**Hand-over after the customer visit: robotic wire arc additive cell**

The customer installs welding automation in other firms' plants and wants about 20 of these cells a year. Each cell builds metal parts bead by bead. It has a six-axis arm and a tilt-turn positioner in one enclosure.

**Work**
- Parts up to 1,000 mm across, 500 mm high and 1,000 kg. They must turn without end and lie over on either side.
- 45 kg at the arm's tool flange, which must be ISO 9409-1-63-4-M6.
- 1.2 mm wire at up to 500 A, for builds that run unattended for ten hours.
- Existing fixtures use 16 mm pins on a 100 mm grid.

**Site**
- Floor space is 7.0 x 5.0 m for everything, with doors open. Height is limited to 4.5 m.
- Hall doors are 3.2 m high. Whatever comes through them must be lower than that.
- No foundations. Floors are up to 15 mm out of level, and the empty cell may weigh 7 t.
- Parts come by overhead crane. Its ropes need a clear way 1 m wide, from the front to over the middle of the table.
- The supply is 3 x 400 V, 63 A. The hall's extraction hose is 203 mm.

**People**
- Operators work right in front of the cell, so arc light, spatter and fume must stay away from them. Nobody may be able to reach in while it runs (safety distances to ISO 13857).
- Fitters need a way in that doesn't disturb the front, and nobody may be locked inside.

**Who makes it**
A steel fabrication and machine-building shop. It has no stamping presses and makes no metal moulds. Its long welded frames stray by some millimetres, and it has no machine big enough to mill them afterwards.

# The design

## What decides the design

Four cases matter: a thin 1,000 kg part laid on its side, the arm stretched out with 45 kg, 500 A leaving a table that never stops turning, and a crane rope over the table's middle. Long welded frames also stray, so long joints need adjustment.

## Layout

| Choice | Taken | Rejected |
|---|---|---|
| Arm | On a pedestal, on one base with the positioner | Hung from the roof: its beams would cross the rope's way |
| Tilt | Cradle held at one end | Held at both ends: a second column would have to fit into the 330 mm between pedestal and table |
| Front | Three telescopic leaves | One leaf must park beside the opening: 8.6 m long. Two hinged leaves of 1.65 m make it 5.1 m deep |
| Fume hood | Slides back 800 mm | Fixed: it covers the table's middle |

The table is 1,200 mm across, 1,255 mm from axis 1. With the wire upright, its tip is 450 mm ahead of the wrist centre and 334 mm below it. The far top edge of the largest part puts the wrist 1,490 mm from axis 2. The links reach 900 + 976 = 1,876 mm.

## Torque at each axis

Motor torque x ratio x efficiency, or the reducer's rating if that is less:

| Axis | Gives, N·m | Needs, N·m |
|---|---|---|
| 1 | 1,960 | Payload alone at 3 rad/s²: 45 x 2.19² x 3 = 650; the arm's own inertia comes on top |
| 2 | 18 x 156 x 0.85 = 2,390 | Payload 45 x 9.81 x 2.01 = 890; links and torch about 1,400 (estimate) |
| 3 | 1,000 | Payload 490; links and torch about 300 (estimate) |
| 4 | 148 | 45 x 9.81 x 0.135 = 60, plus torch |
| 5 | 154 | 60, plus torch |
| 6 | 82 | Holds 45 kg up to 186 mm off its axis, less the torch's share |
| Tilt | 3,136 | Thin part 1,000 x 9.81 x 0.14 = 1,370; cradle and table about 1,450 (estimate) |
| Turn | 1,960 | Holds 1,000 kg up to 200 mm off centre, on its side |

Axis 2 has little to spare, so motors 5 and 6 sit at the elbow and drive through shafts in the forearm. At the wrist, close to the arc, these two 2.4 kg motors would load axis 2 with 2 x 2.4 x 9.81 x (1.88 - 0.91) = 46 N·m more.

The tilt axis lies 140 mm above the table's face. The centre of a 500 mm high part is then only 110 mm above it, and the cradle's weight below works against the part.

The price of the one-sided cradle is overturning: the part alone puts 1,000 x 9.81 x 0.95 = 9.3 kN·m on the tilt gearbox, and about 14 kN·m comes with cradle and table. The worst of its twelve M12 case screws then sees 4 x 14,000 / (12 x 0.405) = 11.5 kN, and the worst of the eight M16 in its output 4 x 14,000 / (8 x 0.21) = 33 kN, or 212 N/mm². The gearbox maker must confirm the bearing.

## Getting 500 A off a turning table

Current through the reducer would pit its bearings. A 50.8 mm copper shaft therefore hangs from the table through the hollow turn axis, between two sprung brushes. A 120 mm² cable takes the current back, at 500 / 120 = 4.2 A/mm². The table's face stays bare. A welded drum, screw plugs and cups under four fixture holes keep spatter out of the reducer.

The torch neck is a bought water-cooled one. Wire comes from a 250 kg drum beside the chiller, through a feeder on the right wall and a buffer on the lower arm, to a reversing drive at the torch. A service station cleans the torch and changes tips during long builds.

## Doors that cross a gap

The headers stop short of each other to let the rope in: 1,170 mm between their ends. Each slider is 1,850 mm long, so the two that cross the gap reach the next rail with 680 mm still in the first, and tapered noses find the way in. Just before that, the front leaf's centre overhangs by 180 mm: about 80 kg x 9.81 x 0.18 = 140 N·m on a 12 x 44 mm bar, or 36 N/mm².

The operator pushes the front leaf, and catch bars draw the others. Two guard locks hold the front leaf, the bars hold the rest, and a coded switch watches the middle one. The leaves weigh about 258 kg (estimate). At 0.6 m/s they carry 46 J, and the shock absorber takes 59 J. Absorbers adjust by ±15 mm, locks and switch by ±5 mm. The side door for fitters has its own lock with an escape release.

## Twenty a year without dies

| Pieces | Material | Process |
|---|---|---|
| Base, posts, headers, roof frame | S235 box section | Sawn, jig-drilled where needed, welded |
| Wall panels, door leaves, hood skirts | DC01, 1.9 mm | Laser-cut, bent |
| Pedestal, column, tilt head, cradle, table | S235 plate | Cut, welded; reducer seats milled afterwards |
| Cups under the table | S235 round bar | Turned, welded on |
| Arm base, turret, lower arm | Ductile iron | Sand-cast, machined |
| Elbow, forearm, wrist housing | A356 | Sand-cast, machined |
| Wire drive housing, motor plate, tilt body | 6061-T6 | Milled |
| Motor cover, forearm cone | PA12 | Powder-sintered |
| Own spur gears | 16MnCr5 | Hobbed, case-hardened |
| Door rails | 6063-T6 | Sawn from an extrusion |

Castings get 2° of draft and 3 mm of machining stock. Faces skimmed flat after welding carry 2 mm. Wall panels are narrower than their bays, and a shim picked for each bay fills the rest. Motors, reducers, bearings, guide rails, source and chiller are bought.

## Cables

Floor cables run under the deck, through 50 mm holes in the cross members. The arm's harness rises through hollow axis 1 and stands in a loop beside the shoulder. Table cables pass through the hollow tilt axis. The hose pack stays outside the arm, so that it can be changed without opening the arm, with its slack on the deck.

## Building and service

Weld base, posts and headers, and level them; bolt down the column; fit cradle and table; bolt down the pedestal and build the arm outward; hang panels and doors; lift on the roof frame; then fit the hood. The wrist comes off with eight screws, once the coupling behind axis 6's shaft is loosened. Axes 1 to 3 and the tilt are mastered against their stops, 2° beyond their range.

## Check against the brief

| Target | Verdict |
|---|---|
| Part 1,000 x 500 mm | Met with the table level; tilted poses to be tested |
| 1,000 kg, either side, endless turn | To be tested. By estimate a thin part must be centred within 140 mm; whether the customer's parts allow that is still to be asked |
| 45 kg at the flange | To be tested: axis 2 is about 4% under its rating, by an estimate, so links and torch must be weighed before release |
| ISO flange; 203 mm hose | Met: four M6 on 63 mm and a 40 mm pilot in an 80 mm flange; the hood's duct spigot takes the hose |
| 16 mm holes, 100 mm grid | Met: 112 holes. Plain ribs would shut the twelve on the diagonals, so each rib has three notches, 24 mm wide and 20 mm deep. The four over the reducer end in welded cups, which take pins up to 37 mm long. The outermost sixteen lie 12 mm inside the rim |
| 500 A | To be tested, also for current that strays past the brushes: the turn reducer is bolted bare between table and cradle. Its maker must say how much it bears, or it needs insulating |
| Ten hours unattended | Met for wire: 8 m/min takes 43 kg, where the feeder's own spool would hold about 15 kg, and the torch drive's top speed of 24 m/min takes 130 kg; the drum holds 250 kg. Missed for the hose pack, which lies bare where spatter falls |
| 7.0 x 5.0 m | Met: 6.7 x 4.5 m, with the cabinets' doors open and the side door swung right back |
| 4.5 m high | Met: 4.0 m |
| 3.2 m hall door | Met: 2.78 m without the roof frame |
| 7 t | 5.5 t estimated, and 5.8 t with a full wire drum; to be weighed |
| No foundations, floor 15 mm out | Met: feet go 17 mm down and 35 mm up; only the console is anchored |
| Rope way 1 m wide, to the middle | Missed: 1.14 m wide, but only 50 mm past the middle. Swaying ropes could strike the hood, so it must slide back further; how far has to be worked out from the crane's hook block |
| 63 A | To be tested: source and chiller take 27.5 of 43.6 kW, and the axis motors could ask for 27 kW more if all ran at full power. The controller must therefore be set to hold them to the current that the rest leaves of the 63 A: less than 16 kW, as the 24 V supplies and the power factors take their share |
| Fitters' way in, nobody locked inside | Met: side door with 0.9 m between its posts; its lock has an escape release |
| Light, spatter, fume, ISO 13857 | Light: missed at the top, which is open round the hood. The rest is to be tested; the slot at the leaves' foot is 6 mm |

Weak spots: the top is open round the hood, so a crane driver may see glare. Fixed sheets beside and behind the hood, and a welding curtain round its rim, must shut the light in; the arm's headroom under them has to be worked out. The hose pack lies where spatter falls, and only the controller keeps it from winding up. It needs a spatter-proof sleeve inside the cell; whether it still bends freely has to be tried. The model that follows lacks the hood's longer way, the sheets, the curtain and the sleeve, and all of them hold up its release.

design.py (build123d, millimetres) builds the pieces and their assembly, and ends with product, the parts list, where each made piece names the folder of its shop programs. Its other words: bodies: what moves as one, the first standing still; joins: how the copies of a body hold; joints: a tree, each at 0 in the pose drawn; stops: copies that meet at the end of a range; couples: gears, screws, belts and cables; followers: pushed along until they touch; springs: their two ends; cables: drawn only; order: each copy with the way it comes from, and how far; show: about six seconds of the product at work; beside: lies by the product; carries: the load of its use; yearly: how many are made in a year; spec: the ratings, loads, sizes and flows of such a product; turn: leaves its place by turning; drives: what moves each axis; tools: tool points with their payload. Part 1 of 8:

FILE: design.py
"""Wire arc a six-axis arm and a tilt-turn positioner in one enclosure.

x runs along the cell from axis 1 toward the positioner, the front is at -y, the floor at z = 0.
"""
import math
from bisect import bisect
from collections import defaultdict, namedtuple
from contextlib import contextmanager
from functools import cache
from itertools import accumulate

from build123d import *


X, Y, Z = Vector(1, 0, 0), Vector(0, 1, 0), Vector(0, 0, 1)
O = Vector(0, 0, 0)
CUT = Mode.SUBTRACT

# ---------------------------------------------------------------- standards and shop allowances
PITCH = {3: 0.5, 4: 0.7, 5: 0.8, 6: 1, 8: 1.25, 10: 1.5, 12: 1.75, 16: 2, 24: 3}  # ISO 261, coarse
FINE_PITCH = {20: 1.5}  # ISO 261, fine
CLEAR = {3: 3.4, 4: 4.5, 5: 5.5, 6: 6.6, 8: 9, 10: 11, 12: 13.5, 16: 17.5}  # ISO 273, medium
COARSE = {6: 7, 8: 10}  # ISO 273, coarse: for holes that lie far apart
TAP_DRILL = {3: 2.5, 4: 3.3, 5: 4.2, 6: 5, 8: 6.8, 10: 8.5, 12: 10.2, 16: 14, 20: 18.5, 24: 21}
CAP_HEAD = {3: 5.5, 4: 7, 5: 8.5, 6: 10, 8: 13, 10: 16, 12: 18, 16: 24}  # ISO 4762
BUTTON_HEAD = {3: (5.7, 1.65), 4: (7.6, 2.2), 5: (9.5, 2.75), 6: (10.5, 3.3), 8: (14, 4.4)}  # ISO 7380
SUNK_HEAD = 2.24  # ISO 10642, in diameters
HEX_KEY = {3: 2.5, 4: 3, 5: 4, 6: 5, 8: 6, 10: 8, 12: 10, 16: 14}
SHEET, GUARD, LIGHT, WALL, PLATE, HEAVY, FLANGE_PLATE, SLAB = 1.9, 3.04, 4.76, 6.35, 9.53, 12.7, 19.05, 25.4  # stock thicknesses
THIN_WALL = 3.175  # of tubes
STOCK = 3  # machining stock on castings
SKIM = 2  # stock on a face that is milled after welding
OVERCUT = 10  # how far above a machined face the cutter clears
DRAFT = math.tan(math.radians(2))
LEAD = 0.8  # lead-in chamfer of a seat
SPIGOT_PLAY = 0.04  # off the diameter of a spigot
TIGHT = 0.02  # interference of a pressed hub
CORNER = 10  # inside corner of a milled pad
EDGE_BREAK = 0.3  # all cut edges of sheet, plate and tube are broken so far by hand, before bending, welding and coating; they are drawn square
DOWEL_SLOT = (8, 6.02)  # length and width; of two 6 mm dowels one locates in a reamed hole, and the other clocks in this slot
PLUG_M = 8  # grease plugs: each gear room has one to fill it and one to drain or vent it

# ---------------------------------------------------------------- the arm's axes
DECK = 305  # top of the deck
FOOT_Z = 630  # top of the pedestal
SHOULDER_X, SHOULDER_Z = 175, 495  # axis 2 from the middle of the foot
LOWER_ARM, ELBOW_RISE, FOREARM, FLANGE_X = 900, 175, 960, 135
PAYLOAD = 45
AXIS_1_RANGE, AXIS_2_RANGE, AXIS_3_RANGE, TILT_RANGE = (-180, 180), (-90, 150), (-180, 75), (-90, 90)

# ---------------------------------------------------------------- mechanical stops
OVERRUN = 2  # degrees beyond the controller's range
PEG_D, PEG_H, PEG_M, PEG_STUD = 26, 20, 16, 18  # screw-in buffers
STOP_LUG_HALF, STOP_LUG_END = 14, -124  # cast lugs along a barrel: half width where the peg strikes, and their end
HardStop = namedtuple("HardStop", "radius angle reach turns")  # a peg on the lower arm, from straight up toward +x; reach of its two lugs; its sweep round their barrel
SHOULDER_STOP, ELBOW_STOP = HardStop(168, -30, 186, AXIS_2_RANGE), HardStop(124, 210, 140, (-AXIS_3_RANGE[1], -AXIS_3_RANGE[0]))
DOG, DOG_HALF = [(140, 284), (225, 284, 3), (225, 304, 3), (190, 340), (140, 340)], 14  # on the turret; it swings a lever on the base aside, so that axis 1 has a full turn
SWING_X, SWING_LENGTH, SWING_HALF, SWING_HUB, SWING_T, SWING_ANGLE, SWING_PEG = -308, 100, 12, 20, 15.8, 22, 70
TILT_PEG, TILT_BLOCK = (150, -215), (62, 65, 38.1)  # across and up from axis 7; length, height and thickness of the blocks that it strikes

# ---------------------------------------------------------------- servo motors with brake and resolver
Motor = namedtuple("Motor", "name square length spigot pcd m ear shaft shaft_length key torque grams")
BIG_MOTOR = Motor("servo motor 130, 5.6 kW 400 V, 18 N m at 3000 rpm, 5000 rpm at most, with 24 V brake and resolver", 130, 260, 110, 145, 8, 12, 24, 55, 8, 18, 15000)
MID_MOTOR = Motor("servo motor 100, 2.5 kW 400 V, 8 N m at 3000 rpm, 5000 rpm at most, with 24 V brake and resolver", 100, 215, 95, 115, 8, 12, 19, 40, 6, 8, 7600)
WRIST_MOTOR = Motor("servo motor 70, 0.75 kW 400 V, 2.4 N m, with 24 V brake and resolver", 70, 150, 60, 80, 5, 8, 12, 40, 4, 2.4, 2400)
MOTOR_SPIGOT = 3.5  # height of the spigot
MOTOR_SECTIONS = (0.62, 0.84)  # where stator and brake end, as shares of the length

# ---------------------------------------------------------------- reducers with their main bearings, lip seals and grease
# z = 0 is the input side of the case's flange, and the output looks up. "through": the output's screws go in from behind. grams: of case, seal, output and input.
Reducer = namedtuple("Reducer", "name ratio od flange body depth top face out pcd n m out_pcd out_m through bore input_d input_z offset grams")
TURN_GEAR = Reducer("hollow cycloidal reducer 200C, 145 to 1, 1960 N m", 145, 347, 28, 284, 40, 50, 62, 256, 316, 12, 12, 205, 12, True, 70, 40, (10, 82), 100, (13500, 20, 37500, 700))
SHOULDER_GEAR = Reducer("cycloidal reducer 240N, 156 to 1, 2400 N m", 156, 262, 25, 218, 52, 48, 60, 196, 240, 16, 10, 160, 12, False, 0, 40, (-80, 10), 0, (13000, 14, 14200, 800))
ELBOW_GEAR = Reducer("cycloidal reducer 100N, 151 to 1, 1000 N m", 151, 189, 20, 158, 30, 36, 45, 140, 174, 12, 8, 108, 10, False, 0, 34, (-95, 10), 0, (4400, 10, 5200, 650))
ROLL_GEAR = Reducer("hollow cycloidal reducer 27C, 37 to 1, 265 N m", 37, 184, 20, 150, 45, 30, 40, 120, 168, 8, 6, 96, 8, True, 30, 60, (-54, 30), 0, (3300, 8, 4100, 1100))
BEND_GEAR = Reducer("cycloidal reducer 110, 80 to 1, 160 N m", 80, 122, 12, 100, 6, 24, 42, 84, 111, 8, 5, 62, 6, True, 0, 12, (-24, 20), 0, (750, 6, 1950, 40))
FLANGE_GEAR = Reducer("strain wave reducer unit with crossed roller bearing, 50 to 1, 82 N m", 50, 100, 14, 76, 20, 38, 45, 64, 89, 8, 5, 52, 5, False, 0, 12, (-60, 20), 0, (750, 5, 780, 65))
TILT_GEAR = Reducer("hollow cycloidal gearbox 320C with offset input, 81 to 1, 3136 N m", 81, 440, 35, 370, 170, 60, 75, 260, 405, 12, 12, 210, 16, True, 70, 35, (-258, 1), 160, (54000, 18, 49000, 1900))
SEAL_WIDTH, SEAL_LIP, SEAL_SQUEEZE = 6, 4, 0.5  # lip seal in the mouth of a case
UNIT_GAP = 0.1  # running gap inside a bought unit
PILOT = 6  # depth to which an output enters its link
ROLL_INPUT_PCD = 45

# ---------------------------------------------------------------- arm base: foot 512 x 676
BASE_R, BASE_TOP_R, BASE_H, BASE_FOOT, BASE_WALL = 256, 203, 235, 28, 15
BASE_SEAT, BASE_LEDGE = 190, 158  # top and underside of the ledge that carries the reducer
BASE_BOLT, BASE_LUG_R = 200, 32  # four M16 on a square
BASE_SLOT = (14, 12.02)  # length and width; of the two dowels under the foot one locates in a reamed hole, and the other clocks in this slot
BOX_BACK, BOX_FRONT, BOX_HALF, BOX_H, BOX_LEAN = -420, -196, 125, 275, 8  # connector box behind the cone
DOORWAY_HALF, DOORWAY_H = 80, 215  # opening behind the connector plate
CONNECTOR_PLATE = (214, 245)
BOX_FLOOR_END, BOX_FLOOR_RECESS, BOX_FLOOR_SCREWS = -295, 2, (-395, -345)  # the cover under the box lies in a recess and laps onto the pedestal
BOARD_SIZE, BOARD_HOLES, BOARD_Z, BOARD_GAP = (130, 70), (120, 60), 165, 10  # brake release board
BUTTON_PITCH, BUTTON_Y = 16, 14
SOCKET_Z, SOCKET_Y, SOCKET_D, SOCKET_NUT = 70, 40, 36, (36, 44, 6)  # power and signal sockets
COUNTER_SIZE, COUNTER_Z, COUNTER_SCREW = (140, 28, 70), 28, 55  # counts the turns of the resolvers, also while the power is off

# ---------------------------------------------------------------- turret
TURRET_R, TURRET_TOP = 165, 296
TURRET_UNDER = BASE_SEAT + TURN_GEAR.face - PILOT
SHOULDER_R, SHOULDER_BACK, SHOULDER_WEB, SHOULDER_ROOM = 150, 110, 14, 122  # barrel round the reducer and motor of axis 2
NECK = [(42, 280), (158, 280), (200, 345, 40), (270, 400), (270, 495), (42, 495)]  # from the disc up to the barrel
NECK_POCKET = [(66, 308, 8), (146, 308, 8), (159, 332, 8), (66, 374, 8)]
NECK_HALF = 84
MOTOR_PAD = (-171, -100, 256, 300, 68)  # cast under the outer screws of motor 1: x0, x1, z0, z1 and half width
BARREL_END = -126  # near end of both barrels
CABLE_BORE = 62
HOLD_D = 8.5  # holes by which a heavy piece is screwed to the machine's table

# ---------------------------------------------------------------- lower arm: rows are z, x0, x1, y0, y1, fullness, parting
ARM_Y, ARM_HALF, ARM_WALL = -185, 55, 10
ARM_ROWS = [(-128, -128, 128, -50, 50, 5, 0), (20, -127, 127, -50, 50, 5, 0), (140, -96, 98, -52, 50, 4, 0), (270, -82, 88, -54, 50, 3, 0), (480, -76, 82, -54, 50, 2.8, 0),
            (700, -74, 76, -52, 50, 3, 0), (810, -90, 90, -50, 50, 4, 0), (885, -104, 104, -50, 50, 5, 0), (1005, -105, 105, -50, 50, 5, 0)]
OUTPUT_Y = ARM_Y + ARM_HALF - PILOT  # output faces of axes 2 and 3
HUB_FLOOR = OUTPUT_Y - 22  # where the screws into the outputs bear
Hub = namedtuple("Hub", "z pad window gear")
ARM_HUBS = (Hub(0, 116, 190, SHOULDER_GEAR), Hub(LOWER_ARM, 87, 134, ELBOW_GEAR))
WINDOW_RIM = 8  # the core undercuts the rim of each window, so that it freezes with the wall
ARM_PORTS, ARM_PORT_D = (215, 715), 56  # where the harness enters and leaves
BUFFER_PADS = (400, 520)

# ---------------------------------------------------------------- elbow housing, from axis 3
ELBOW_R, ELBOW_BACK, ELBOW_WEB, ELBOW_ROOM = 110, 105, 12, 84
HEAD_BACK, HEAD_FRONT, HEAD_HALF = 95, 200, 122  # gear room of the wrist drives
HEAD_ROWS = [(80, -112, 128, -HEAD_HALF, HEAD_HALF, 4, 0), (130, -114, 146, -HEAD_HALF, HEAD_HALF, 3.6, 0), (170, -114, 138, -120, 120, 3, 0), (215, -112, 116, -114, 114, 2.3, 0)]
ELBOW_NECK = [(40, 0), (104, -30), (180, 75), (180, 100), (99, 110), (40, 80)]
NECK_ROOM = [(72, 74, 6), (100, 0, 6), (164, 86, 8), (164, 120), (120, 120), (112, 92, 6)]
GEAR_ROOM, GEAR_ROOM_Z, GEAR_ROOM_END, GEAR_ROOM_MOUTH = (208, 170), 4, 168, (208, 106)
MOTOR_PLATE, MOTOR_PLATE_T, MOTOR_PLATE_Z = (232, 163), 12.7, 37.5  # its size across and up, and its middle above axis 4
MOTOR_RADIUS, MOTOR_ANGLE = 80, 25  # motors 4 and 5 lie left and right of motor 6
SPACER_LENGTH = 62  # motor 6 stands back behind the other two
COVER_END, COVER_WALL, COVER_HALF, COVER_Z = -156, 3, 116, (-44, 119)
COLLAR = [(110, 0), (108, 30), (98, 75), (86, 135), (83, 195)]  # radius along the cone in front of the housing
COLLAR_PCD = 204
CONDUIT_D = 38
CONDUIT_EYE = Vector(335, -85, -8)  # where the conduit ends, under the cone
SPUR_MODULE, PINION_TEETH, WHEEL_TEETH, SPUR_FACE = 2, 26, 54, 16  # first stage of axis 4

# ---------------------------------------------------------------- forearm and wrist
FOREARM_ROOT = HEAD_FRONT + ROLL_GEAR.face - PILOT
WRIST_BACK = -275  # joint face of the wrist, from the wrist centre
PLATE_FLANGE = 6  # of the bearing plate, which is clamped between forearm and wrist
FOREARM_LENGTH = FOREARM + WRIST_BACK - PLATE_FLANGE - FOREARM_ROOT
FOREARM_R, FOREARM_BOSS_R, FOREARM_BOSS, FOREARM_FLANGE_R, FOREARM_FLANGE, FOREARM_WALL = 60, 74, 165, 76, 13, 11
WRIST_PCD, WRIST_PILOT = 138, 104
WRIST_R, FORK_GAP, FORK_ROOT = 77, 52, -68
CHEEK = 66  # outer face of both cheeks, under the belts
Side = namedtuple("Side", "way x rim belt")  # a side of the wrist: cross shaft, cover face, middle of the belt
BEND_SIDE, TURN_SIDE = Side(1, -210, 105, 94), Side(-1, -145, 87, 76)
SIDE_END_R, SIDE_RIM = 52, 12
TILT_R, TILT_HALF, TILT_NOSE = 58, 50, 75  # the body that axis 5 swings
MITRE_MODULE, MITRE_TEETH, MITRE_MOUNT, MITRE_FACE, MITRE_HUB = 2, 20, 34, 8, 32
MITRE_PIN, MITRE_PIN_LENGTH, MITRE_PIN_Z = 4, 30, 29  # cross pin through a gear's hub
PINNED_SEAT = 11.97  # the end of the flange reducer's input, a sliding fit in its gear
WRIST_KEY, TUBE_KEY, KEY_LENGTH = 4, 3, 12  # DIN 6885 A, on the 12 mm shafts and on the hollow one
KEYSEAT_DEPTH = {WRIST_KEY: 2.5, TUBE_KEY: 1.8}
CARTRIDGE_PILOT, CARTRIDGE_D, CARTRIDGE_PCD = 45, 70, 57
PULLEY_TEETH, BELT_PITCH, BELT_WIDTH, PULLEY_WIDTH = 24, 5, 12, 16  # HTD 5M
TRAIN_MODULE, TRAIN_TEETH, IDLER_TEETH, TRAIN_FACE = 1.5, 26, 34, 14  # stock spur gears from motor 5 over an idler to the hollow shaft, 1 to 1
TRAIN_X = HEAD_BACK + 12  # the middle of their teeth
IDLER_STUD = (8, 11, 12, 20)  # its thread and that one's length, its journal and its collars
Belt = namedtuple("Belt", "distance length along aside foot")  # centres, pitch length, where its tensioner stands, and the height of its middle above the tensioner's seat
LONG_BELT, SHORT_BELT = Belt(-BEND_SIDE.x, 545, 100, 11.6, 30), Belt(-TURN_SIDE.x, 415, 80, 15.6, 12)
TENSIONER_D, TENSIONER_WIDTH, ECCENTRIC_D, ECCENTRIC_THROW = 28, 14, 20, 3
INNER_SHAFT, OUTER_SHAFT, OUTER_BORE = 12, 20, 14
TUBE_SEAL = (ROLL_GEAR.bore, 7)  # on the hollow shaft, in the output of the roll reducer: it keeps the grease out of the forearm
INNER_SHAFT_X = (66, FOREARM - 80)
OUTER_SHAFT_X = (88, FOREARM + BEND_SIDE.x - 15)
Bearing = namedtuple("Bearing", "name bore outside width shoulder grams")
SMALL_BEARING = Bearing("ball bearing 6901-2RS, 12 x 24 x 6", 12, 24, 6, 15.8, 11)
TUBE_BEARING = Bearing("ball bearing 6804-2RS, 20 x 32 x 7", 20, 32, 7, 23.8, 18)
FORK_BEARING = Bearing("ball bearing 6814-2RS, 70 x 90 x 10", 70, 90, 10, 77, 140)
RETAINER, RETAINER_PCD, RETAINER_NIP = (120, 84), 106, 0.1  # clamps its outer ring, which stands so far out of the cheek
TOOL_FLANGE_D, TOOL_PCD, TOOL_PILOT = 80, 63, 40  # ISO 9409-1-63-4-M6

# ---------------------------------------------------------------- torch, from the tool flange
CRASH_BOX_D, CRASH_BOX = 104, 34
BRACKET_T, BRACKET_HALF, BRACKET_TOP, BRACKET_REACH = 7.94, 40, 180, 165
TORCH_DIP, NECK_BEND, NECK_RADIUS = 12, 38, 80  # the wire runs this far below the level, and the neck bends on from there
DRIVE_LENGTH, DRIVE_Y, DRIVE_Z = 176, (-22, 24), (-50, 44)  # housing of the wire drive, about the wire
DRIVE_POCKET, DRIVE_FLOOR = (30, 146, -34, 37), 12
ROLLER_D, ROLLER_X, IDLER_D, LEVER_PIVOT, SPRING_X = 30, 104, 19, (132, 20), 52
NECK_D, NECK_BORE, NECK_STRAIGHTS, NECK_SEAT = 19.05, 7, (85, 50), 20
NECK_FLANGE, NECK_BOLTS, NECK_PIN, NECK_PIN_Z = (42, 44, 8), (15, 16), 4, -16
WATER_D, WATER_R, WATER_STUB = 3, 6.5, (198, 24)  # two channels in the neck's wall, and where their hoses end
NOZZLE_D, NOZZLE_LENGTH, WIRE_D, STICK_OUT = 28, 92, 1.2, 15
HOSE_D, COUPLING_LENGTH = 28, 320
LINER_D, GUIDE_GAP, GAS_ROOM = 4, 11, (10, 7)  # wire guides end this near the rollers; bore and depth of the gas room behind the neck
BUFFER_SIZE, BUFFER_MIDDLE = (330, 515, 112), (-62, 455)  # on the lower arm

# ---------------------------------------------------------------- base frame
Tube = namedtuple("Tube", "w h wall")  # lying: across and up; standing: along x and along y
CELL_X, CELL_Y = (-1570, 3450), (-900, 1430)
SILL = Tube(101.6, 177.8, WALL)
FRAME_TOP = DECK - LIGHT
BAY = 600  # between cross members
CROSS_X = [(k - 1.5) * BAY for k in range(7)]
DUCT_Y, DUCT_D = (-300, 0, 120), 50  # cable holes in the cross members
FEET_X, FOOT_D, FOOT_PLATE = (-1300, 1020, 2715), 160, (140, 80)
FOOT_STUD, FOOT_HOLE = 35, 30  # how far the stud reaches up into the sill, and its hole there
FOOT_NUT, DECK_NUT = (24, 36, 21.5), (8, 13, 6.8)  # ISO 4032: thread, flats, height
COLUMN_BAYS = (3 * BAY, 4 * BAY)
DECK_PORT_D = 110
SPARE_THREADS = ((1045, 1175), (-655, -510))  # in the deck before the table, shut with screws
DECK_PORTS = {"cabinet": (-1200, -250), "controller": (-1200, 560), "arm": (-640, 0), "hose": (-470, -300), "column": (2540, 120), "source": (3280, 210), "feeder": (3135, -300),
              "post": (2880, -700), "station": (-40, 660)}

# ---------------------------------------------------------------- pedestal
PEDESTAL_FLATS, PEDESTAL_TOP_FLATS, PEDESTAL_OPENING, PEDESTAL_BOLT = 540, 650, 400, 120

# ---------------------------------------------------------------- positioner
TABLE_X, TILT_Z, TABLE_LOAD = 1255, 1400, 1000
TABLE_R, TABLE_TOP, TABLE_DEPTH, TABLE_RIBS, RIM_HOLES, RIM_HOLE_D, RIM_HOLE_Z = 600, 1260, 100, 8, 36, 20, -55
FIXTURE_D, FIXTURE_GRID = 16, 100
TABLE_PLATE, TABLE_HUB_D, TABLE_HUB_T = FLANGE_PLATE - SKIM, 410, 50.8
TABLE_DRUM_D, TABLE_PLUG_M, TABLE_PLUG = 292.1, 24, 16  # a drum shuts the reducer in, and plugs shut the holes over its screws
RIB_NOTCH, TABLE_CUP = (24, 20), (25.4, 25)  # room for pins under the fixture holes: width and depth of the ribs' notches; cups shut the four holes over the reducer
THICK = 31.75  # plates that carry a reducer
L_HALF, L_NOSE, L_DECK_END, L_BACK = 205, 1080, 1704, 2140
L_BOTTOM, L_TOP, L_HEAD = 842, 1050, 1565
L_UPPER = [(L_DECK_END, L_TOP), (1888, 1084), (1951, 1157), (1951, 1258), (2030, 1475), (L_BACK - THICK, L_HEAD)]
L_LOWER = [(L_NOSE, L_TOP - THICK), (L_NOSE, L_BOTTOM), (1960, L_BOTTOM), (L_BACK, 1005), (L_BACK, 1085)]
RETURN_D, RETURN_END = 50.8, 490  # copper shaft that takes the welding current off the table
GUARD_X, GUARD_BOTTOM, GUARD_HALF, GUARD_CHAMFER = (1122, 1418), 585, 176, (70, 100)  # cover of the turn motor
TILT_HEAD_X = L_BACK - PILOT + TILT_GEAR.face
TILT_HEAD_HALF, TILT_HEAD_BACK, TILT_HEAD_TOP = 232, 2471, 1655
TILT_MODULE, TILT_PINION, TILT_WHEEL, TILT_FACE, TILT_KEY = 3, 21, 66, 30, 10
TILT_HUB_D, TILT_HUB, TILT_SEAL = 50, 16, (62, 7)  # the wheel's hub runs in the seal of the gear case
GEAR_CASE_R, GEAR_CASE_ROOMS, GEAR_CASE_DEPTH, GEAR_CASE_FLOOR = (116, 82), (208, 120), 41, 10  # round wheel and pinion
L_COVER, HEAD_COVER = (1090, 1730, 848, 1044), (2241, 2467, 950, 1295)  # over the hand holes: x0, x1, z0, z1
L_HAND_HOLE, HEAD_HAND_HOLE = (1560, 935, 100), (2350, 1120, 140)  # x, z and diameter
CHEEK_SCREWS = (2547, (1352, 1406, 1460))
HOOD_7 = (2790, 1241, 1620, 110, 205)  # cable cover behind the head: its end, bottom, top, chamfer and half width
EYE_AT = (2411, 1410)
COLUMN_HALF, COLUMN_TOP, COLUMN_BACK, COLUMN_FOOT_HALF = 282, 920, 2640, 350
COLUMN_FRONT = [(1500, DECK + SLAB), (1729, 407), (2155, 748), (2155, COLUMN_TOP - SLAB)]

# ---------------------------------------------------------------- walls and headers
POST, RED_POST, LOCK_POST = Tube(76.2, 76.2, LIGHT), Tube(50.8, 63.5, LIGHT), Tube(50.8, 50.8, LIGHT)
POST_TOP = 2478
LEFT_WALL, RIGHT_WALL, LOCK_POST_X = -831.5, 3035, 2898
PANEL_DEPTH, PANEL_HOLE, PANEL_GAP, PANEL_MIDDLE = 44, 24, 2, 588  # flange, its screw line, seam, height of the two middle rows
PANEL_M = 5  # the panels' screws take one diameter in a post's wall
SHIM, SHIM_WIDTH = LIGHT, 40  # a shim is picked to suit each bay and each carriage, and takes up what the weldments stray
WALL_COVER = (-160, 140, 2450, 2540)  # at the top of the right wall: y0, y1, z0, z1
TOP_BEAM, CARRIER, HEADER = Tube(127, 152.4, WALL), Tube(76.2, 152.4, LIGHT), Tube(177.8, 152.4, LIGHT)
HEADER_X, HEADER_LENGTH, HEADER_FRONT = (-1810, 1640), 2280, -965
RAIL_Z, RAIL_H, RAIL_DEPTH, RAIL_FIRST_HOLE = (2600, 2552, 2504), 44, 24, 12
STOP_D, STOP_H, SLIDER_LENGTH, SLIDER_FACE = 15, 12, 1850, 37
SLIDER_BAR, SLIDER_NOSE, SLIDER_ROLLERS = 12, 60, 16
RUNNER_H, RUNNER_LENGTH, RUNNER_SCREWS = 38.1, 1368, range(90, 1341, 250)
RUNNER_HOLE, RUNNER_SCREW, RUNNER_WASHER = 7.6, (6, 12), (12, 1.6)  # wide holes under washers take up what the slider's threads stray over its length
FRONT_LEFT, INNER_LEFT, LEAF_EDGE, DOOR_TRAVEL = -1443, -1740, -420, 3424
CATCH_BAR, CATCH_INSET, CATCH_Z0, CATCH_LENGTH, DOOR_SLACK = 12.7, 22, 310, 2160, 2  # each leaf draws the next one shut and holds it
MIDDLE_SHUT = DOOR_TRAVEL - (LEAF_EDGE - FRONT_LEFT - 2 * CATCH_INSET)
BACK_SHUT = MIDDLE_SHUT - (LEAF_EDGE - INNER_LEFT - 2 * CATCH_INSET)
GUIDE, GUIDE_Z, GUIDE_END = Tube(38.1, 76.2, THIN_WALL), 256, 26
ABSORBER_M, ABSORBER_LENGTH, ABSORBER_STROKE, ABSORBER_EDGE = 20, 73, 15, 24  # a shock absorber in each end of the guide, so far from that plate's edge
ABSORBER_ROD, ABSORBER_PISTON, ABSORBER_FLATS, ABSORBER_NUT = (6, 40), (12, 4), (18, 8), (ABSORBER_M, 27, 6)
STOP_SETTING = 15  # an absorber's face is the dead stop: it is set so far either way, until the shut doors have DOOR_SLACK left, or the open ones just reach their buffers
STOP_RESERVE, SWITCH_SETTING = 20, 5  # the buffers in the right header lie beyond that; each lock and the door switch can be set on its slots
SHOE_WIDTH, SHOE_Z, TRACK_ROLLER_D = 100, 162, 30  # under each leaf
GUIDE_LUG_X = GUIDE_END - STOP_SETTING - BACK_SHUT - DOOR_SLACK - SHOE_WIDTH / 2  # the back leaf's shoe; as the doors open, the middle leaf's shoe runs up against it
GUIDE_START = GUIDE_LUG_X - SHOE_WIDTH / 2 - STOP_SETTING
Leaf = namedtuple("Leaf", "name left bottom runner rail shut travel shoe")
LEAVES = (Leaf("Front", FRONT_LEFT, SHOE_Z, 127, RAIL_Z[0], DOOR_TRAVEL, DOOR_TRAVEL, -930), Leaf("Middle", INNER_LEFT, 298, 82.55, RAIL_Z[1], MIDDLE_SHUT, MIDDLE_SHUT + DOOR_SLACK, GUIDE_LUG_X + SHOE_WIDTH + DOOR_SLACK),
          Leaf("Back", INNER_LEFT, 298, 38.1, RAIL_Z[2], BACK_SHUT, BACK_SHUT + DOOR_SLACK, GUIDE_LUG_X))
LEAF_FRAME, TRANSOM_Z = Tube(38.1, 25.4, THIN_WALL), 1150
LEAF_DEPTH, WINDOW_X, WINDOW_Z = LEAF_FRAME.h + SHEET, (-1188, -707), (1400, 2080)
TRACK, TRACK_X, TRACK_TOP = Tube(38.1, 47.625, THIN_WALL), (-1260, 3060), 213.5  # the channel in which the shoes' rollers run
TRACK_BLOCK = (90, 19.05)  # length and height of the blocks that fill it at its screws, above the rollers
TRACK_SCREWS, TRACK_SCREW_Z, SILL_SCREWS, SCREW_GROUP = (-1170, -560, 496, 915, 3000), TRACK_TOP - TRACK.wall - TRACK_BLOCK[1] / 2, ((3044, 257), (3390, 257), (3390, 205)), (-30, 0, 30)  # rows of three on the sill
LOCK_Z, LOCK_DEPTH, LOCK_SLOT, BOLT_D, BOLT_X, BOLT_THROW = (925, 1934), 56, (30, 44), 10, -4, 20  # guard locks on the corner post
SIDE_DOOR_Y, SIDE_DOOR_Z, SIDE_DOOR_X, KNOB_AT = (320, 1430), (315, 2547), (3076, 3150), (438, 1490)
SIDE_DOOR_SWING = 195.5
THRESHOLD_GAP, THRESHOLD_CORNER = 6, 10  # the deck steps out to the back of each shut leaf, and leaves a slot that stops a hand (ISO 13857)

# ---------------------------------------------------------------- roof frame, boom and hood
ROOF_LEG, ROOF_X, ROOF_Y, ROOF_TOP = Tube(127, 127, WALL), (LEFT_WALL, 3003.5), (343.5, 1151.5), 3845
ROOF_FOOT, ROOF_BOLTS = (127, 240), (36, 95)
KNEE, LUG, LUG_HOLE, LUG_X = 140, (235, 160), 60, 113
BRACE_HALF, BRACE_Z, BRACE_SCREWS = (420, 215), 3020, (-190, -140, 140, 190)
BOOM, BOOM_Y, BOOM_Z, BOOM_END = Tube(114.3, 114.3, LIGHT), 362, (2690, 3160, 3578), -1765
HOOD_SIZE, HOOD_FRONT, HOOD_Z, HOOD_FLANGE, HOOD_TRAVEL = (1725, 1810), -750, (2912, 3340), 40, 800
HANGER, HANGER_X, HANGER_Y = Tube(101.6, 203.2, LIGHT), 709, (-720, 850)
OUTRIGGER, OUTRIGGER_Y = Tube(76.2, 203.2, LIGHT), (200, 1500)
GUIDE_RAIL, CARRIAGE, CARRIAGE_HOLES, CARRIAGE_Y, GUIDE_RAIL_Z = (23, 22), (48, 84, 40), 35, (270, 780), 3523  # profile rail, size 25
GUIDE_RAIL_PITCH, GUIDE_RAIL_END = 60, 35  # of its holes, and the last one from each end
COLLAR_D, COLLAR_Y, COLLAR_LEAN = 203.2, 230, 35
SPIGOT_Z, SPIGOT_LENGTH = 3560, 260  # takes the extraction hose, level under the roof beams
ACTUATOR, ACTUATOR_Y, ACTUATOR_ROD, ACTUATOR_EYE = 72, (420, 1340), 30, -450  # moves the hood: its square, its ends, its rod and where that ends

# ---------------------------------------------------------------- what stands round the cell
CONSOLE_X, CONSOLE_WIDTH, CONSOLE_FOOT, CONSOLE_LEAN, CONSOLE_TOP = -470, 550, [(-1970, HEAVY), (-1665, 135), (-1370, 135), (-1370, HEAVY)], 15, 1246
CONSOLE_COLUMN, CONSOLE_COLUMN_Y, PANEL_SIZE, SCREEN = Tube(254, 101.6, THIN_WALL), -1590, (660, 520, 90), (555, 325)
CONSOLE_HEEL, ANCHOR_X, ANCHOR_D = 60, 220, 12  # the foot runs on behind the wedge, and is screwed to the floor there
STAND_AT, STAND_PLATE, STAND_POST, STAND_LEAN, STAND_TOP, CRADLE_TILT = (-1420, -1745), 340, Tube(63.5, 63.5, THIN_WALL), 4, 1290, 50
PENDANT_SIZE = (330, 205, 62)
CHILLER_AT, CHILLER_SIZE, CASTOR_H = (3952, -565), (465, 720, 1205), 95
DRUM_AT, DRUM_SIZE = (4480, -205), (515, 830, 1040)  # wire drum: its diameter, its height and that of the outlet on its hood
SOURCE_AT, SOURCE_SIZE, COOLER_H = (3296, -650), (300, 706, 850), 268
FEEDER_AT, FEEDER_SIZE = (-300, 1708), (520, 420, 125)
STATION_AT, STATION_POST, STATION_Z, STATION_CASE = (-40, 915), Tube(127, 127, LIGHT), 775, (390, 230, 360)
STATION_CUPS = (532, 812)
CABINET_X, CABINET_Y, CABINET_SIZE = -1200, (-250, 760), (600, 900, 1900)


# ================================================================ features
def plane(at, way):
    """The plane through a point whose normal is way."""
    way = Vector(way).normalized()
    across = Y if abs(way.X) > 0.7 else X
    return Plane(origin=at, x_dir=across - way * across.dot(way), z_dir=way)


def ring(at, way, pcd, count, start=0, step=None):
    """Points on a bolt circle; the same ones from either side."""
    way = Vector(way)
    flat = plane(at, way if way.X + way.Z - way.Y > 0 else -way)
    turns = (math.radians(start + k * (step or 360 / count)) for k in range(count))
    return [flat.from_local_coords((pcd / 2 * math.cos(a), pcd / 2 * math.sin(a), 0)) for a in turns]


def grid(xs, ys, zs):
    many = lambda v: v if isinstance(v, (list, tuple, range)) else [v]
    return [Vector(x, y, z) for x in many(xs) for y in many(ys) for z in many(zs)]


def both(size):
    return (-size, size)


def shifted(points, by):
    return [p + by for p in points]


def outline(points):
    """A sketch through (x, y) points; a third number rounds that corner."""
    with BuildSketch(mode=Mode.PRIVATE) as sketch:
        flat = [p[:2] for p in points]
        clockwise = sum(a[0] * b[1] - a[1] * b[0] for a, b in zip(flat, flat[1:] + flat[:1])) < 0
        Polygon(*(flat[::-1] if clockwise else flat), align=None)
        for x, y, radius in (p for p in points if len(p) > 2):
            fillet(sketch.vertices().sort_by_distance((x, y, 0))[0], radius)
    return sketch.sketch


def rectangle(x0, x1, y0, y1, radius=0):
    return [(x, y, radius) if radius else (x, y) for x, y in ((x0, y0), (x1, y0), (x1, y1), (x0, y1))]


def centred(width, height, radius=0):
    return rectangle(-width / 2, width / 2, -height / 2, height / 2, radius)


def prism(points, z0, z1, on=Plane.XY, mode=Mode.ADD):
    sketch = outline(points) if isinstance(points, list) else points
    return extrude(on.offset(z0) * sketch, z1 - z0, dir=on.z_dir, mode=mode)


def block(x0, x1, y0, y1, z0, z1, radius=0, mode=Mode.ADD):
    return prism(rectangle(x0, x1, y0, y1, radius), z0, z1, mode=mode)


def turned(profile, on=Plane.XY, mode=Mode.ADD):
    """Revolves (radius, height) points about the normal of a plane."""
    return revolve(on * (Plane.XZ * outline(profile)), Axis(on.origin, on.z_dir), mode=mode)


def rod(d, z0, z1, on=Plane.XY, mode=Mode.ADD, edge=0):
    low, high = sorted((z0, z1))
    side = [(d / 2 - edge, low), (d / 2, low + edge), (d / 2, high - edge), (d / 2 - edge, high)] if edge else [(d / 2, low), (d / 2, high)]
    return turned([(0, low), *side, (0, high)], on, mode)


def holes(points, way, d, depth):
    """Holes from the face whose normal is way."""
    with Locations(*(plane(p, way) for p in points)):
        Cylinder(d / 2, depth, align=(Align.CENTER, Align.CENTER, Align.MAX), mode=CUT)


def tapped(points, way, m, depth):
    """Blind threads, drilled three pitches deeper."""
    holes(points, way, m, depth)
    holes(points, way, TAP_DRILL[m], depth + 3 * PITCH[m])


def sunk(points, m, depth):
    """Countersunk holes from above."""
    with Locations(*points):
        CounterSinkHole(CLEAR[m] / 2, SUNK_HEAD * m / 2, depth, 90)


def drafted(points, height, on=Plane.XY, mode=Mode.ADD):
    """A pad or pocket of a casting that narrows away from its plane."""
    return extrude(on * outline(points), abs(height), dir=on.z_dir * math.copysign(1, height), taper=math.degrees(math.atan(DRAFT)), mode=mode)


def boss(radius, z0, z1, on=Plane.XY, edge=3, mode=Mode.ADD):
    """A round pad or pocket of a casting that has this radius at z1 and widens toward z0."""
    return turned([(0, z0), (radius + abs(z1 - z0) * DRAFT, z0), (radius, z1, edge), (0, z1)], on, mode)


def barrel(radius, z0, z1, on, edge=8):
    """A barrel that is widest at the parting, z = 0."""
    return turned([(0, z0), (radius + z0 * DRAFT, z0, edge), (radius, 0), (radius - z1 * DRAFT, z1, edge), (0, z1)], on)


def between(low, high, reach, on):
    """Trims a casting to two end faces across x that lean away from the parting, and lie at low and high at +-reach."""
    shift, far = reach * DRAFT * 0.51, 1.5 * reach
    lean = 1.5 * shift
    ends = [(low - shift + lean, -far), (high + shift - lean, -far), (high + shift, 0), (high + shift - lean, far), (low - shift + lean, far), (low - shift, 0)]
    prism(ends, -4 * reach, 4 * reach, Plane(on.origin, on.x_dir, -on.y_dir), Mode.INTERSECT)


def belt_line(r0, r1, distance):
    """A sketch round two circles, at the origin and at (distance, 0)."""
    lean = math.asin((r0 - r1) / distance)
    a, b = (r0 * math.sin(lean), r0 * math.cos(lean)), (distance + r1 * math.sin(lean), r1 * math.cos(lean))
    with BuildSketch(mode=Mode.PRIVATE) as sketch:
        with BuildLine():
            Line((a[0], -a[1]), (b[0], -b[1]))
            ThreePointArc((b[0], -b[1]), (distance + r1, 0), b)
            Line(b, a)
            ThreePointArc(a, (-r0, 0), (a[0], -a[1]))
        make_face()
    return sketch.sketch


# What is machined on a casting or block. Each stands on the face through "at" whose normal is "way".
Bore = namedtuple("Bore", "at way d depth lead", defaults=(0, 0))  # without a depth: a round spot face; with a lead-in: a seat
Pad = namedtuple("Pad", "at way width height depth", defaults=(0,))
Drilled = namedtuple("Drilled", "points way d depth")
Tapped = namedtuple("Tapped", "points way m depth")
Slot = namedtuple("Slot", "at way along length width depth")


def machine(cuts):
    for cut in cuts:
        if isinstance(cut, Bore):
            r = cut.d / 2
            side = [(r, -cut.depth), (r, -cut.lead), (r + cut.lead, 0), (r, 0)] if cut.lead else [(r, -cut.depth)]
            turned([(0, -cut.depth), *side, (r, OVERCUT), (0, OVERCUT)], plane(cut.at, cut.way), CUT)
        elif isinstance(cut, Pad):
            prism(centred(cut.width, cut.height, CORNER), -cut.depth, OVERCUT, plane(cut.at, cut.way), CUT)
        elif isinstance(cut, Slot):
            with BuildSketch(mode=Mode.PRIVATE) as slot:
                SlotOverall(cut.length, cut.width)
            prism(slot.sketch, -cut.depth, 0, Plane(cut.at, cut.along, cut.way), CUT)
        elif isinstance(cut, Drilled):
            holes(*cut)
        else:
            tapped(*cut)


# ---------------------------------------------------------------- sculpted bodies
def loft_section(x, y0, y1, z0, z1, n, mid, slope):
    """The outline across X at x. n: 2 an ellipse, 6 nearly square. Both halves lean in from the parting, mid, by slope."""
    y, half, edges = (y0 + y1) / 2, (y1 - y0) / 2, []
    for high in (z1 - mid, z0 - mid):
        lean = min(slope * abs(high), 0.6 * half)
        turns = [k * math.pi / 400 for k in range(401)]
        rise = [abs(math.sin(t)) ** (2 / n) if 0 < k < 400 else 0 for k, t in enumerate(turns)]
        fine = [Vector(x, y + (half - lean * r) * math.copysign(abs(math.cos(t)) ** (2 / n), math.cos(t)), mid + high * r) for t, r in zip(turns, rise)]
        run = [0, *accumulate((b - a).length for a, b in zip(fine, fine[1:]))]
        spots = [(bisect(run, s := run[-1] * k / 12) - 1, s) for k in range(1, 12)]
        points = [fine[0], *(fine[i] + (fine[i + 1] - fine[i]) * ((s - run[i]) / (run[i + 1] - run[i])) for i, s in spots), fine[-1]]
        ways = [Vector(0, -lean, way * high).normalized() * (run[-1] / 12) for way in (1, -1)]
        edges.append(Edge.make_spline(points, ways, parameters=list(range(13)), scale=False))
    return Wire(edges)


def round_end(row, depth):
    """Rows that close an end as a barrel about Z."""
    x, y0, y1, z0, z1, n, mid = row
    y, out = (y0 + y1) / 2, []
    for f in (0.12, 0.2, 0.3, 0.4, 0.5, 0.6, 0.7, 0.8, 0.87, 0.93, 0.97, 0.99, 1):
        fz = 1 - (1 - f) ** 4 * 1.3
        out.append((x + depth * (1 - math.sqrt(1 - f * f)), y + (y0 - y) * f, y + (y1 - y) * f, mid + (z0 - mid) * fz, mid + (z1 - mid) * fz, n, mid))
    return out


def even_rows(rows):
    """Rows at even steps, on curves that pass through the given ones without overshoot."""
    steps = [math.hypot(b[0] - a[0], max(abs(v - u) for u, v in zip(a[1:5], b[1:5]))) for a, b in zip(rows, rows[1:])]
    rates = [[(v - u) / h for u, v in zip(a, b)] for a, b, h in zip(rows, rows[1:], steps)]
    slopes = [rates[0], *([2 * p * q / (p + q) if p * q > 0 else 0 for p, q in zip(a, b)] for a, b in zip(rates, rates[1:])), rates[-1]]
    out, count = [], min(max(round(sum(steps) / 15), 12), 40)
    for i in range(count):
        s, k = i * sum(steps) / (count - 1), 0
        while k < len(steps) - 1 and s > steps[k]:
            s, k = s - steps[k], k + 1
        t, h = s / steps[k], steps[k]
        out.append([(1 + 2 * t) * (1 - t) ** 2 * a + t * (1 - t) ** 2 * h * p + t * t * (3 - 2 * t) * b + t * t * (t - 1) * h * q for a, b, p, q in zip(rows[k], rows[k + 1], slopes[k], slopes[k + 1])])
    return out


def sculpted(rows, at, wall=0, ends=None):
    """A smooth solid along X of a plane, through rows (x, y0, y1, z0, z1, n, mid). With a wall: the room inside. ends: radii of two barrel ends."""
    if wall:
        slope = lambda k, i: (rows[min(k + 1, len(rows) - 1)][i] - rows[max(k - 1, 0)][i]) / (rows[min(k + 1, len(rows) - 1)][0] - rows[max(k - 1, 0)][0])
        rows = [(r[0], *(r[i] + wall * math.hypot(1, slope(k, i)) * (1 if i % 2 else -1) for i in range(1, 5)), *r[5:]) for k, r in enumerate(rows)]
    if ends:
        first, last = (rows[0][0] + wall, *rows[0][1:]), (rows[-1][0] - wall, *rows[-1][1:])
        rows = round_end(first, ends[0] - wall) + list(rows[1:-1]) + round_end(last, wall - ends[1])[::-1]
    rows = even_rows(rows)
    near = [(rows[max(k - 1, 0)], rows[min(k + 1, len(rows) - 1)]) for k in range(len(rows))]
    steep = [min(math.hypot(1, max(abs(b[1] - a[1]), abs(b[2] - a[2])) / (b[0] - a[0])), 4) for a, b in near]
    return Solid.make_loft([at * loft_section(*r, DRAFT * s) for r, s in zip(rows, steep)])


def spur_teeth(module, teeth, backlash):
    """The sketch of a 20 degree involute wheel, with a tooth on +x."""
    pitch, angle = module * teeth / 2, math.radians(20)
    base, root, tip = pitch * math.cos(angle), pitch - 1.25 * module, pitch + module
    involute = lambda r: math.tan(a := math.acos(min(base / r, 1))) - a
    half = lambda r: (math.pi * module / 2 - backlash) / (2 * pitch) + involute(pitch) - involute(r)
    start = max(base, root)
    radii = [start + (tip - start) * f for f in (0, 0.1, 0.3, 0.6, 1)]
    polar = lambda r, a: (r * math.cos(a), r * math.sin(a))
    edges, step = [], 2 * math.pi / teeth
    for a in (k * step for k in range(teeth)):
        for side in (-1, 1):
            edges.append(Edge.make_spline([Vector(polar(r, a + side * half(r))) for r in radii]))
            if start > root:
                edges.append(Edge.make_line(polar(root, a + side * half(start)), polar(start, a + side * half(start))))
        edges.append(Edge.make_three_point_arc(polar(tip, a - half(tip)), polar(tip, a), polar(tip, a + half(tip))))
        edges.append(Edge.make_three_point_arc(polar(root, a + half(start)), polar(root, a + step / 2), polar(root, a + step - half(start))))
    return Face(Wire.combine(edges)[0])


def keyway_depth(shaft, key):
    return shaft / 2 + key / 2 - 0.2


def key_outline(key, play=0):
    with BuildSketch(mode=Mode.PRIVATE) as sketch:
        SlotOverall(KEY_LENGTH - play, key - play, rotation=90)
    return sketch.sketch


def keyseat(shaft, key, z):
    """DIN 6885 keyseat on +x."""
    extrude(Plane((shaft / 2 - KEYSEAT_DEPTH[key], 0, z), Y, X) * key_outline(key), key, mode=CUT)


def pin_hole(z):
    holes([Vector(MITRE_HUB / 2, 0, z)], X, MITRE_PIN, MITRE_HUB)


def keyway(shaft, key, z0, z1):
    """DIN 6885 keyway on +x."""
    block(0, keyway_depth(shaft, key), -key / 2, key / 2, z0, z1, mode=CUT)


# ================================================================ standard parts
@cache
def make_cap_screw(m, length):
    """ISO 4762"""
    r, tip = CAP_HEAD[m] / 2, min(0.6, 0.12 * m)
    with BuildPart() as screw:
        turned([(0, -length), (m / 2 - tip, -length), (m / 2, tip - length), (m / 2, 0), (r, 0), (r, 0.9 * m), (r - 0.1 * m, m), (0, m)])
        with BuildSketch(Plane.XY.offset(m)):
            RegularPolygon(HEX_KEY[m] / 2, 6, major_radius=False)
        extrude(amount=-0.55 * m, mode=CUT)
    return screw.part


@cache
def make_button_screw(m, length):
    """ISO 7380"""
    (d, h), tip = BUTTON_HEAD[m], min(0.6, 0.12 * m)
    with BuildPart() as screw:
        turned([(0, -length), (m / 2 - tip, -length), (m / 2, tip - length), (m / 2, 0), (d / 2, 0), (d / 2, 0.15 * h), (0.45 * d, 0.4 * h), (0.21 * d, h), (0, h)])
        with BuildSketch(Plane.XY.offset(h)):
            RegularPolygon(0.3 * m, 6, major_radius=False)
        extrude(amount=-0.6 * h, mode=CUT)
    return screw.part


@cache
def make_sunk_screw(m, length):
    """ISO 10642; the top of its head is z = 0."""
    r, tip = SUNK_HEAD * m / 2, min(0.6, 0.12 * m)
    with BuildPart() as screw:
        turned([(0, -length), (m / 2 - tip, -length), (m / 2, tip - length), (m / 2, m / 2 - r), (r - 0.3, -0.3), (r - 0.3, 0), (0, 0)])
        with BuildSketch():
            RegularPolygon(0.32 * m, 6, major_radius=False)
        extrude(amount=-0.42 * m, mode=CUT)
    return screw.part


def make_grease_plug():
    """It lies flush, and its face is z = 0."""
    with BuildPart() as plug:
        rod(PLUG_M, -8, 0, edge=0.6)
        with BuildSketch():
            RegularPolygon(2, 6, major_radius=False)
        extrude(amount=-4, mode=CUT)
    return plug.part


def make_stop_peg():
    with BuildPart() as peg:
        turned([(0, -PEG_STUD), (PEG_M / 2 - 1, -PEG_STUD), (PEG_M / 2, 1 - PEG_STUD), (PEG_M / 2, 0), (PEG_D / 2, 0), (PEG_D / 2, PEG_H, 2), (0, PEG_H)])
        with BuildSketch(Plane.XY.offset(PEG_H)):
            RegularPolygon(5, 6, major_radius=False)
        extrude(amount=-8, mode=CUT)
    return peg.part


def make_bearing_outer(size):
    with BuildPart() as race:
        rod(size.outside, 0, size.width, edge=0.3)
        rod(size.shoulder + UNIT_GAP, 0, size.width, mode=CUT)
    return race.part


def make_bearing_inner(size):
    with BuildPart() as race:
        rod(size.shoulder, 0, size.width)
        rod(size.bore, 0, size.width, mode=CUT)
    return race.part


# ---------------------------------------------------------------- servo motors: the flange's face is z = 0 and the shaft points up
def motor_bolts(motor, at, way):
    return ring(at, way, motor.pcd, 4, 45)


def motor_seat(motor, at, way, depth):
    """Spigot seat and four threads for a motor."""
    return [Bore(at, way, motor.spigot, MOTOR_SPIGOT + 1, LEAD), Tapped(motor_bolts(motor, at, way), way, motor.m, depth)]


def motor_levels(motor):
    return [-round(motor.length * share) for share in MOTOR_SECTIONS]


def motor_plug(motor):
    """The mouth of the angled power and resolver socket, which looks to the rear."""
    return Vector(0, 0.62 * motor.square, -0.9 * motor.length)


def make_motor_stator(motor):
    size, (stator_end, _) = motor.square, motor_levels(motor)
    with BuildPart() as stator:
        prism(centred(size, size, 0.06 * size), -motor.ear, 0)
        with BuildSketch(Plane.XY.offset(stator_end)):
            RegularPolygon(0.47 * size, 8, major_radius=False, rotation=22.5)
        extrude(amount=-stator_end - motor.ear)
        rod(motor.spigot - SPIGOT_PLAY, -1, MOTOR_SPIGOT, edge=0.5)
        holes(motor_bolts(motor, O, Z), Z, CLEAR[motor.m], motor.ear)
        rod(0.56 * size + 1, stator_end + 10, -motor.ear - 8, mode=CUT)  # air gap round the rotor
        rod(motor.shaft + UNIT_GAP, stator_end, MOTOR_SPIGOT, mode=CUT)  # its two bearings
    return stator.part


def make_motor_rotor(motor):
    stator_end, brake_end = motor_levels(motor)
    with BuildPart() as rotor:
        rod(motor.shaft + TIGHT, 8 - motor.length, motor.shaft_length, edge=0.5)
        rod(0.56 * motor.square, stator_end + 10 + UNIT_GAP, -motor.ear - 8 - UNIT_GAP)  # magnets
        rod(0.66 * motor.square, stator_end - 8, stator_end - 3)  # brake disc
        rod(0.3 * motor.square, 8 - motor.length, brake_end - 4)  # resolver rotor
        block(0, motor.shaft / 2 + motor.key / 2 - 0.5, TIGHT - motor.key / 2, motor.key / 2 - TIGHT, 0.4 * motor.shaft_length, motor.shaft_length - 2)  # key
    return rotor.part


def make_motor_brake(motor):
    stator_end, brake_end = motor_levels(motor)
    with BuildPart() as brake:
        rod(0.92 * motor.square, brake_end, stator_end, edge=1)
        rod(0.66 * motor.square + 2, stator_end - 8.3, stator_end, mode=CUT)
        rod(motor.shaft + 2, brake_end, stator_end, mode=CUT)
    return brake.part


def make_motor_resolver(motor):
    brake_end, mouth = motor_levels(motor)[1], motor_plug(motor)
    with BuildPart() as resolver:
        turned([(0, -motor.length), (0.44 * motor.square, -motor.length, 6), (0.44 * motor.square, brake_end), (0, brake_end)])
        block(-0.16 * motor.square, 0.16 * motor.square, 0, 0.74 * motor.square, mouth.Z, brake_end, 4)  # socket
        rod(0.3 * motor.square + 1, 6 - motor.length, brake_end, mode=CUT)
    return resolver.part


# ---------------------------------------------------------------- reducers
def case_bolts(gear, at, way):
    return ring(at, way, gear.pcd, gear.n, 180 / gear.n)


def output_bolts(gear, at, way):
    """Those of the turn reducer lie in two equal rows, which leave room for the input in the output's face."""
    if gear is TURN_GEAR:
        return ring(at, way, gear.out_pcd, 6, 40, 20) + ring(at, way, gear.out_pcd, 6, 220, 20)
    count = 16 if gear in (SHOULDER_GEAR, ELBOW_GEAR) else 8
    return ring(at, way, gear.out_pcd, count, 180 / count)

def output_screw_level(gear):
    return max(gear.out_m + 1 - gear.depth, gear.face - 118)


def input_place(gear):
    return Vector(0, -gear.offset, 0) if gear is TILT_GEAR else Vector(-gear.offset, 0, 0)


def input_room(gear):
    rod(gear.input_d + UNIT_GAP, gear.input_z[0] - UNIT_GAP, gear.input_z[1] + UNIT_GAP, Plane(input_place(gear)), CUT)
    input_collar(gear, input_place(gear), UNIT_GAP, CUT)


def input_collar(gear, at=O, gap=0, mode=Mode.ADD):
    d, low = (gear.input_d + 14, gear.flange + 2) if gear is TURN_GEAR else (gear.input_d + 5, gear.input_z[1] - 8)
    rod(d + gap, low - gap / 2, low + 4 + gap / 2, Plane(at), mode)


def output_profile(gear, gap):
    """The carrier, with the ridge on which its main bearings run."""
    r, low = gear.out / 2 + gap, -gear.depth if gear.through else -gear.depth / 4 - gap
    ridge = (gear.body - gear.out) / 4
    return [(0, low), (r, low), (r, 2 - gap), (r + ridge, 2 - gap), (r + ridge, gear.flange - 2 + gap), (r, gear.flange - 2 + gap), (r, gear.face - 0.5), (r - 0.5, gear.face), (0, gear.face)]


def make_reducer_case(gear):
    with BuildPart() as case:
        rod(gear.body - SPIGOT_PLAY, -gear.depth, gear.top, edge=LEAD)
        rod(gear.od, 0, gear.flange, edge=0.5)
        holes(case_bolts(gear, Z * gear.flange, Z), Z, CLEAR[gear.m], gear.flange)
        turned(output_profile(gear, UNIT_GAP / 2), mode=CUT)
        rod(gear.out + 2 * SEAL_LIP, gear.top - SEAL_WIDTH, gear.top, mode=CUT)
        if gear is TURN_GEAR:  # it is sealed at its back too
            rod(gear.out + 2 * SEAL_LIP, -gear.depth, SEAL_WIDTH - gear.depth, mode=CUT)
        input_room(gear)
        if gear.bore:
            rod(gear.bore, -gear.depth, 0, mode=CUT)
    return case.part


def make_reducer_seal(gear):
    r, low = gear.out / 2, gear.top - SEAL_WIDTH
    with BuildPart() as seal:
        turned([(r - SEAL_SQUEEZE, low), (r + 1.5, low), (r + 1.5, gear.top - 2), (r + 2.5, gear.top - 2), (r + 2.5, low), (r + SEAL_LIP, low), (r + SEAL_LIP, gear.top), (r + 1, gear.top), (r - SEAL_SQUEEZE, low + 2)])
    return seal.part


def make_reducer_output(gear):
    bolts = output_bolts(gear, Z * gear.face, Z)
    with BuildPart() as carrier:
        turned([(r - SPIGOT_PLAY / 2 if r else 0, z) for r, z in output_profile(gear, 0)])
        if gear.through:
            holes(bolts, Z, CLEAR[gear.out_m], gear.face + gear.depth)
            holes(output_bolts(gear, -Z * gear.depth, Z), -Z, CAP_HEAD[gear.out_m] + 2, gear.depth + output_screw_level(gear))
        else:
            holes(bolts, Z, gear.out_m, 2 * gear.out_m)
        input_room(gear)
        if gear.bore:
            rod(gear.bore, -gear.depth, gear.face, mode=CUT)
    return carrier.part


def make_reducer_input(gear, motor=None):
    """The input shaft; for a motor, it has a keyed bore in its free end."""
    low, high = gear.input_z
    with BuildPart() as shaft:
        rod(gear.input_d + TIGHT, low, high, edge=0.5)
        input_collar(gear)
        if motor:
            ends = (high - motor.shaft_length, high) if gear.offset else (low, low + motor.shaft_length)
            rod(motor.shaft + TIGHT + SPIGOT_PLAY / 2, *ends, mode=CUT)
            keyway(motor.shaft, motor.key, *ends)
        if gear is ROLL_GEAR:
            rod(gear.bore, low, high, mode=CUT)
            holes(ring(Z * low, Z, ROLL_INPUT_PCD, 6), -Z, 5, 12)
        if gear is TILT_GEAR:
            block(0, (gear.input_d + TILT_KEY - 1) / 2, *both(TILT_KEY / 2 - TIGHT), low + 2, low + 30)  # key
        if gear is BEND_GEAR:
            block(0, (gear.input_d + WRIST_KEY - 1) / 2, *both(WRIST_KEY / 2 - TIGHT), low + 2, low + 2 + KEY_LENGTH)  # key
        if gear is FLANGE_GEAR:  # its mitre gear slides on and is pinned, so that no press bears on the reducer
            turned(rectangle(PINNED_SEAT / 2, gear.input_d, low, MITRE_MOUNT - TILT_NOSE), mode=CUT)
            pin_hole(MITRE_PIN_Z - TILT_NOSE)
    return shaft.part


# ---------------------------------------------------------------- wrist transmission
def make_mitre_gear(bore):
    """A stock mitre gear. The apex of its cone is the origin, and its hub lies toward +z."""
    pitch = MITRE_MODULE * MITRE_TEETH / 2
    cone, slant, m = pitch * math.sqrt(2), math.sqrt(0.5), MITRE_MODULE
    inner = 1 - MITRE_FACE / cone
    spot = lambda height, share=1: (share * (pitch + height * slant), share * (pitch - height * slant))
    flank = [(-1.4 * m, 0.93 * m), (-0.5 * m, 0.87 * m), (0, 0.73 * m), (0.5 * m, 0.54 * m), (0.95 * m, 0.3 * m)]  # height over the pitch cone, half thickness
    corners = [(h, -w) for h, w in flank] + flank[::-1]
    ends = [Face(Wire.make_polygon([(spot(h, s)[0], w * s, spot(h, s)[1]) for h, w in corners])) for s in (inner, 1)]
    tooth = Solid.make_loft([end.outer_wire() for end in ends], True)
    with BuildPart() as gear:
        toe, heel = spot(-1.25 * m, inner), spot(-1.25 * m)
        turned([(bore / 2, toe[1] + 2.5), (toe[0] - 2.5, toe[1] + 2.5), toe, heel, (MITRE_HUB / 2, heel[1] + heel[0] - MITRE_HUB / 2), (MITRE_HUB / 2, MITRE_MOUNT), (bore / 2, MITRE_MOUNT)])
        with PolarLocations(0, MITRE_TEETH):
            add(tooth)
        if bore > INNER_SHAFT:
            keyway(bore, TUBE_KEY, 0, MITRE_MOUNT)
        else:
            pin_hole(MITRE_PIN_Z)
    return gear.part


def make_key(key):
    """It lies along y, on z = 0."""
    with BuildPart() as bar:
        extrude(key_outline(key, 2 * TIGHT), key)
    return bar.part


def make_spacer_ring(bearing, length):
    """Takes a gear's thrust to the inner ring of its bearing."""
    with BuildPart() as spacer:
        turned(rectangle(bearing.bore / 2 + 0.05, bearing.shoulder / 2 - 0.15, 0, length))
    return spacer.part


PULLEY_R = PULLEY_TEETH * BELT_PITCH / (2 * math.pi) - 0.57  # over the teeth
BELT_BACK = 1.8


def make_pulley(flanged):
    """The middle of its belt is z = 0. Of each pair, one has flanges and guides the belt; the belt slides onto the other from the side."""
    bore, key, half = INNER_SHAFT - TIGHT, WRIST_KEY, PULLEY_WIDTH / 2
    face = BELT_WIDTH / 2 + 0.5 if flanged else half
    with BuildPart() as pulley:
        rod(2 * PULLEY_R, -half, half)
        with BuildSketch(Plane.XY.offset(-face)):
            with PolarLocations(PULLEY_R - 0.6, PULLEY_TEETH):
                Circle(1.5)
        extrude(amount=2 * face, mode=CUT)
        if flanged:
            for side in (-1, 1):
                rod(2 * PULLEY_R + 5, side * face, side * half)
        rod(bore, -half, half, mode=CUT)
        keyway(bore, key, -half, half)
    return pulley.part


def belt_sketch(size, depth):
    """The line so far out from the tips of the pulleys' teeth: round both pulleys, and under the tensioner."""
    r, inner, roller = PULLEY_R + depth, TENSIONER_D / 2 + BELT_BACK + 0.02 - depth, Vector(size.along, size.aside)
    far, ways = X * size.distance, []
    for centre, side in ((O, 1), (far, -1)):
        toward = roller - centre
        angle = math.atan2(toward.Y, toward.X) + side * math.acos((r + inner) / toward.length)
        ways.append(Vector(math.cos(angle), math.sin(angle)))
    with BuildSketch(mode=Mode.PRIVATE) as sketch:
        with BuildLine():
            Line(-Y * r, far - Y * r)
            ThreePointArc(far - Y * r, far + X * r, far + ways[1] * r)
            Line(far + ways[1] * r, roller - ways[1] * inner)
            ThreePointArc(roller - ways[1] * inner, roller - Y * inner, roller - ways[0] * inner)
            Line(roller - ways[0] * inner, ways[0] * r)
            ThreePointArc(ways[0] * r, -X * r, -Y * r)
        make_face()
    return sketch.sketch


def make_belt(size):
    with BuildPart() as belt:
        prism(belt_sketch(size, BELT_BACK), *both(BELT_WIDTH / 2))
        prism(belt_sketch(size, 0.02), *both(BELT_WIDTH / 2), mode=CUT)
    return belt.part


def tensioner_screw(size):
    """In the belt's coordinates, on the tensioner's seat; the eccentric stands at half its throw."""
    return Vector(size.along + ECCENTRIC_THROW, size.aside, -size.foot)


def make_belt_eccentric(foot):
    """Turned by its hexagon and clamped by its screw; the middle of the belt is z = 0."""
    half = TENSIONER_WIDTH / 2
    with BuildPart() as eccentric:
        rod(ECCENTRIC_D + 2, -foot, -half - UNIT_GAP)
        rod(ECCENTRIC_D, -foot, half + UNIT_GAP)
        with BuildSketch(Plane.XY.offset(half + UNIT_GAP)):
            RegularPolygon(9.5, 6, major_radius=False)
        extrude(amount=2.5)
        rod(CLEAR[6], -foot, half, Plane(X * ECCENTRIC_THROW), CUT)
        rod(11, 2, half + 3, Plane(X * ECCENTRIC_THROW), CUT)
    return eccentric.part


def make_belt_roller():
    with BuildPart() as roller:
        turned(rectangle((ECCENTRIC_D + UNIT_GAP) / 2, TENSIONER_D / 2, *both(TENSIONER_WIDTH / 2)))
    return roller.part


TUBE_KEYS_X = (TRAIN_X, FOREARM + BEND_SIDE.x - MITRE_MOUNT + 8)
TUBE_SLEEVE = 25
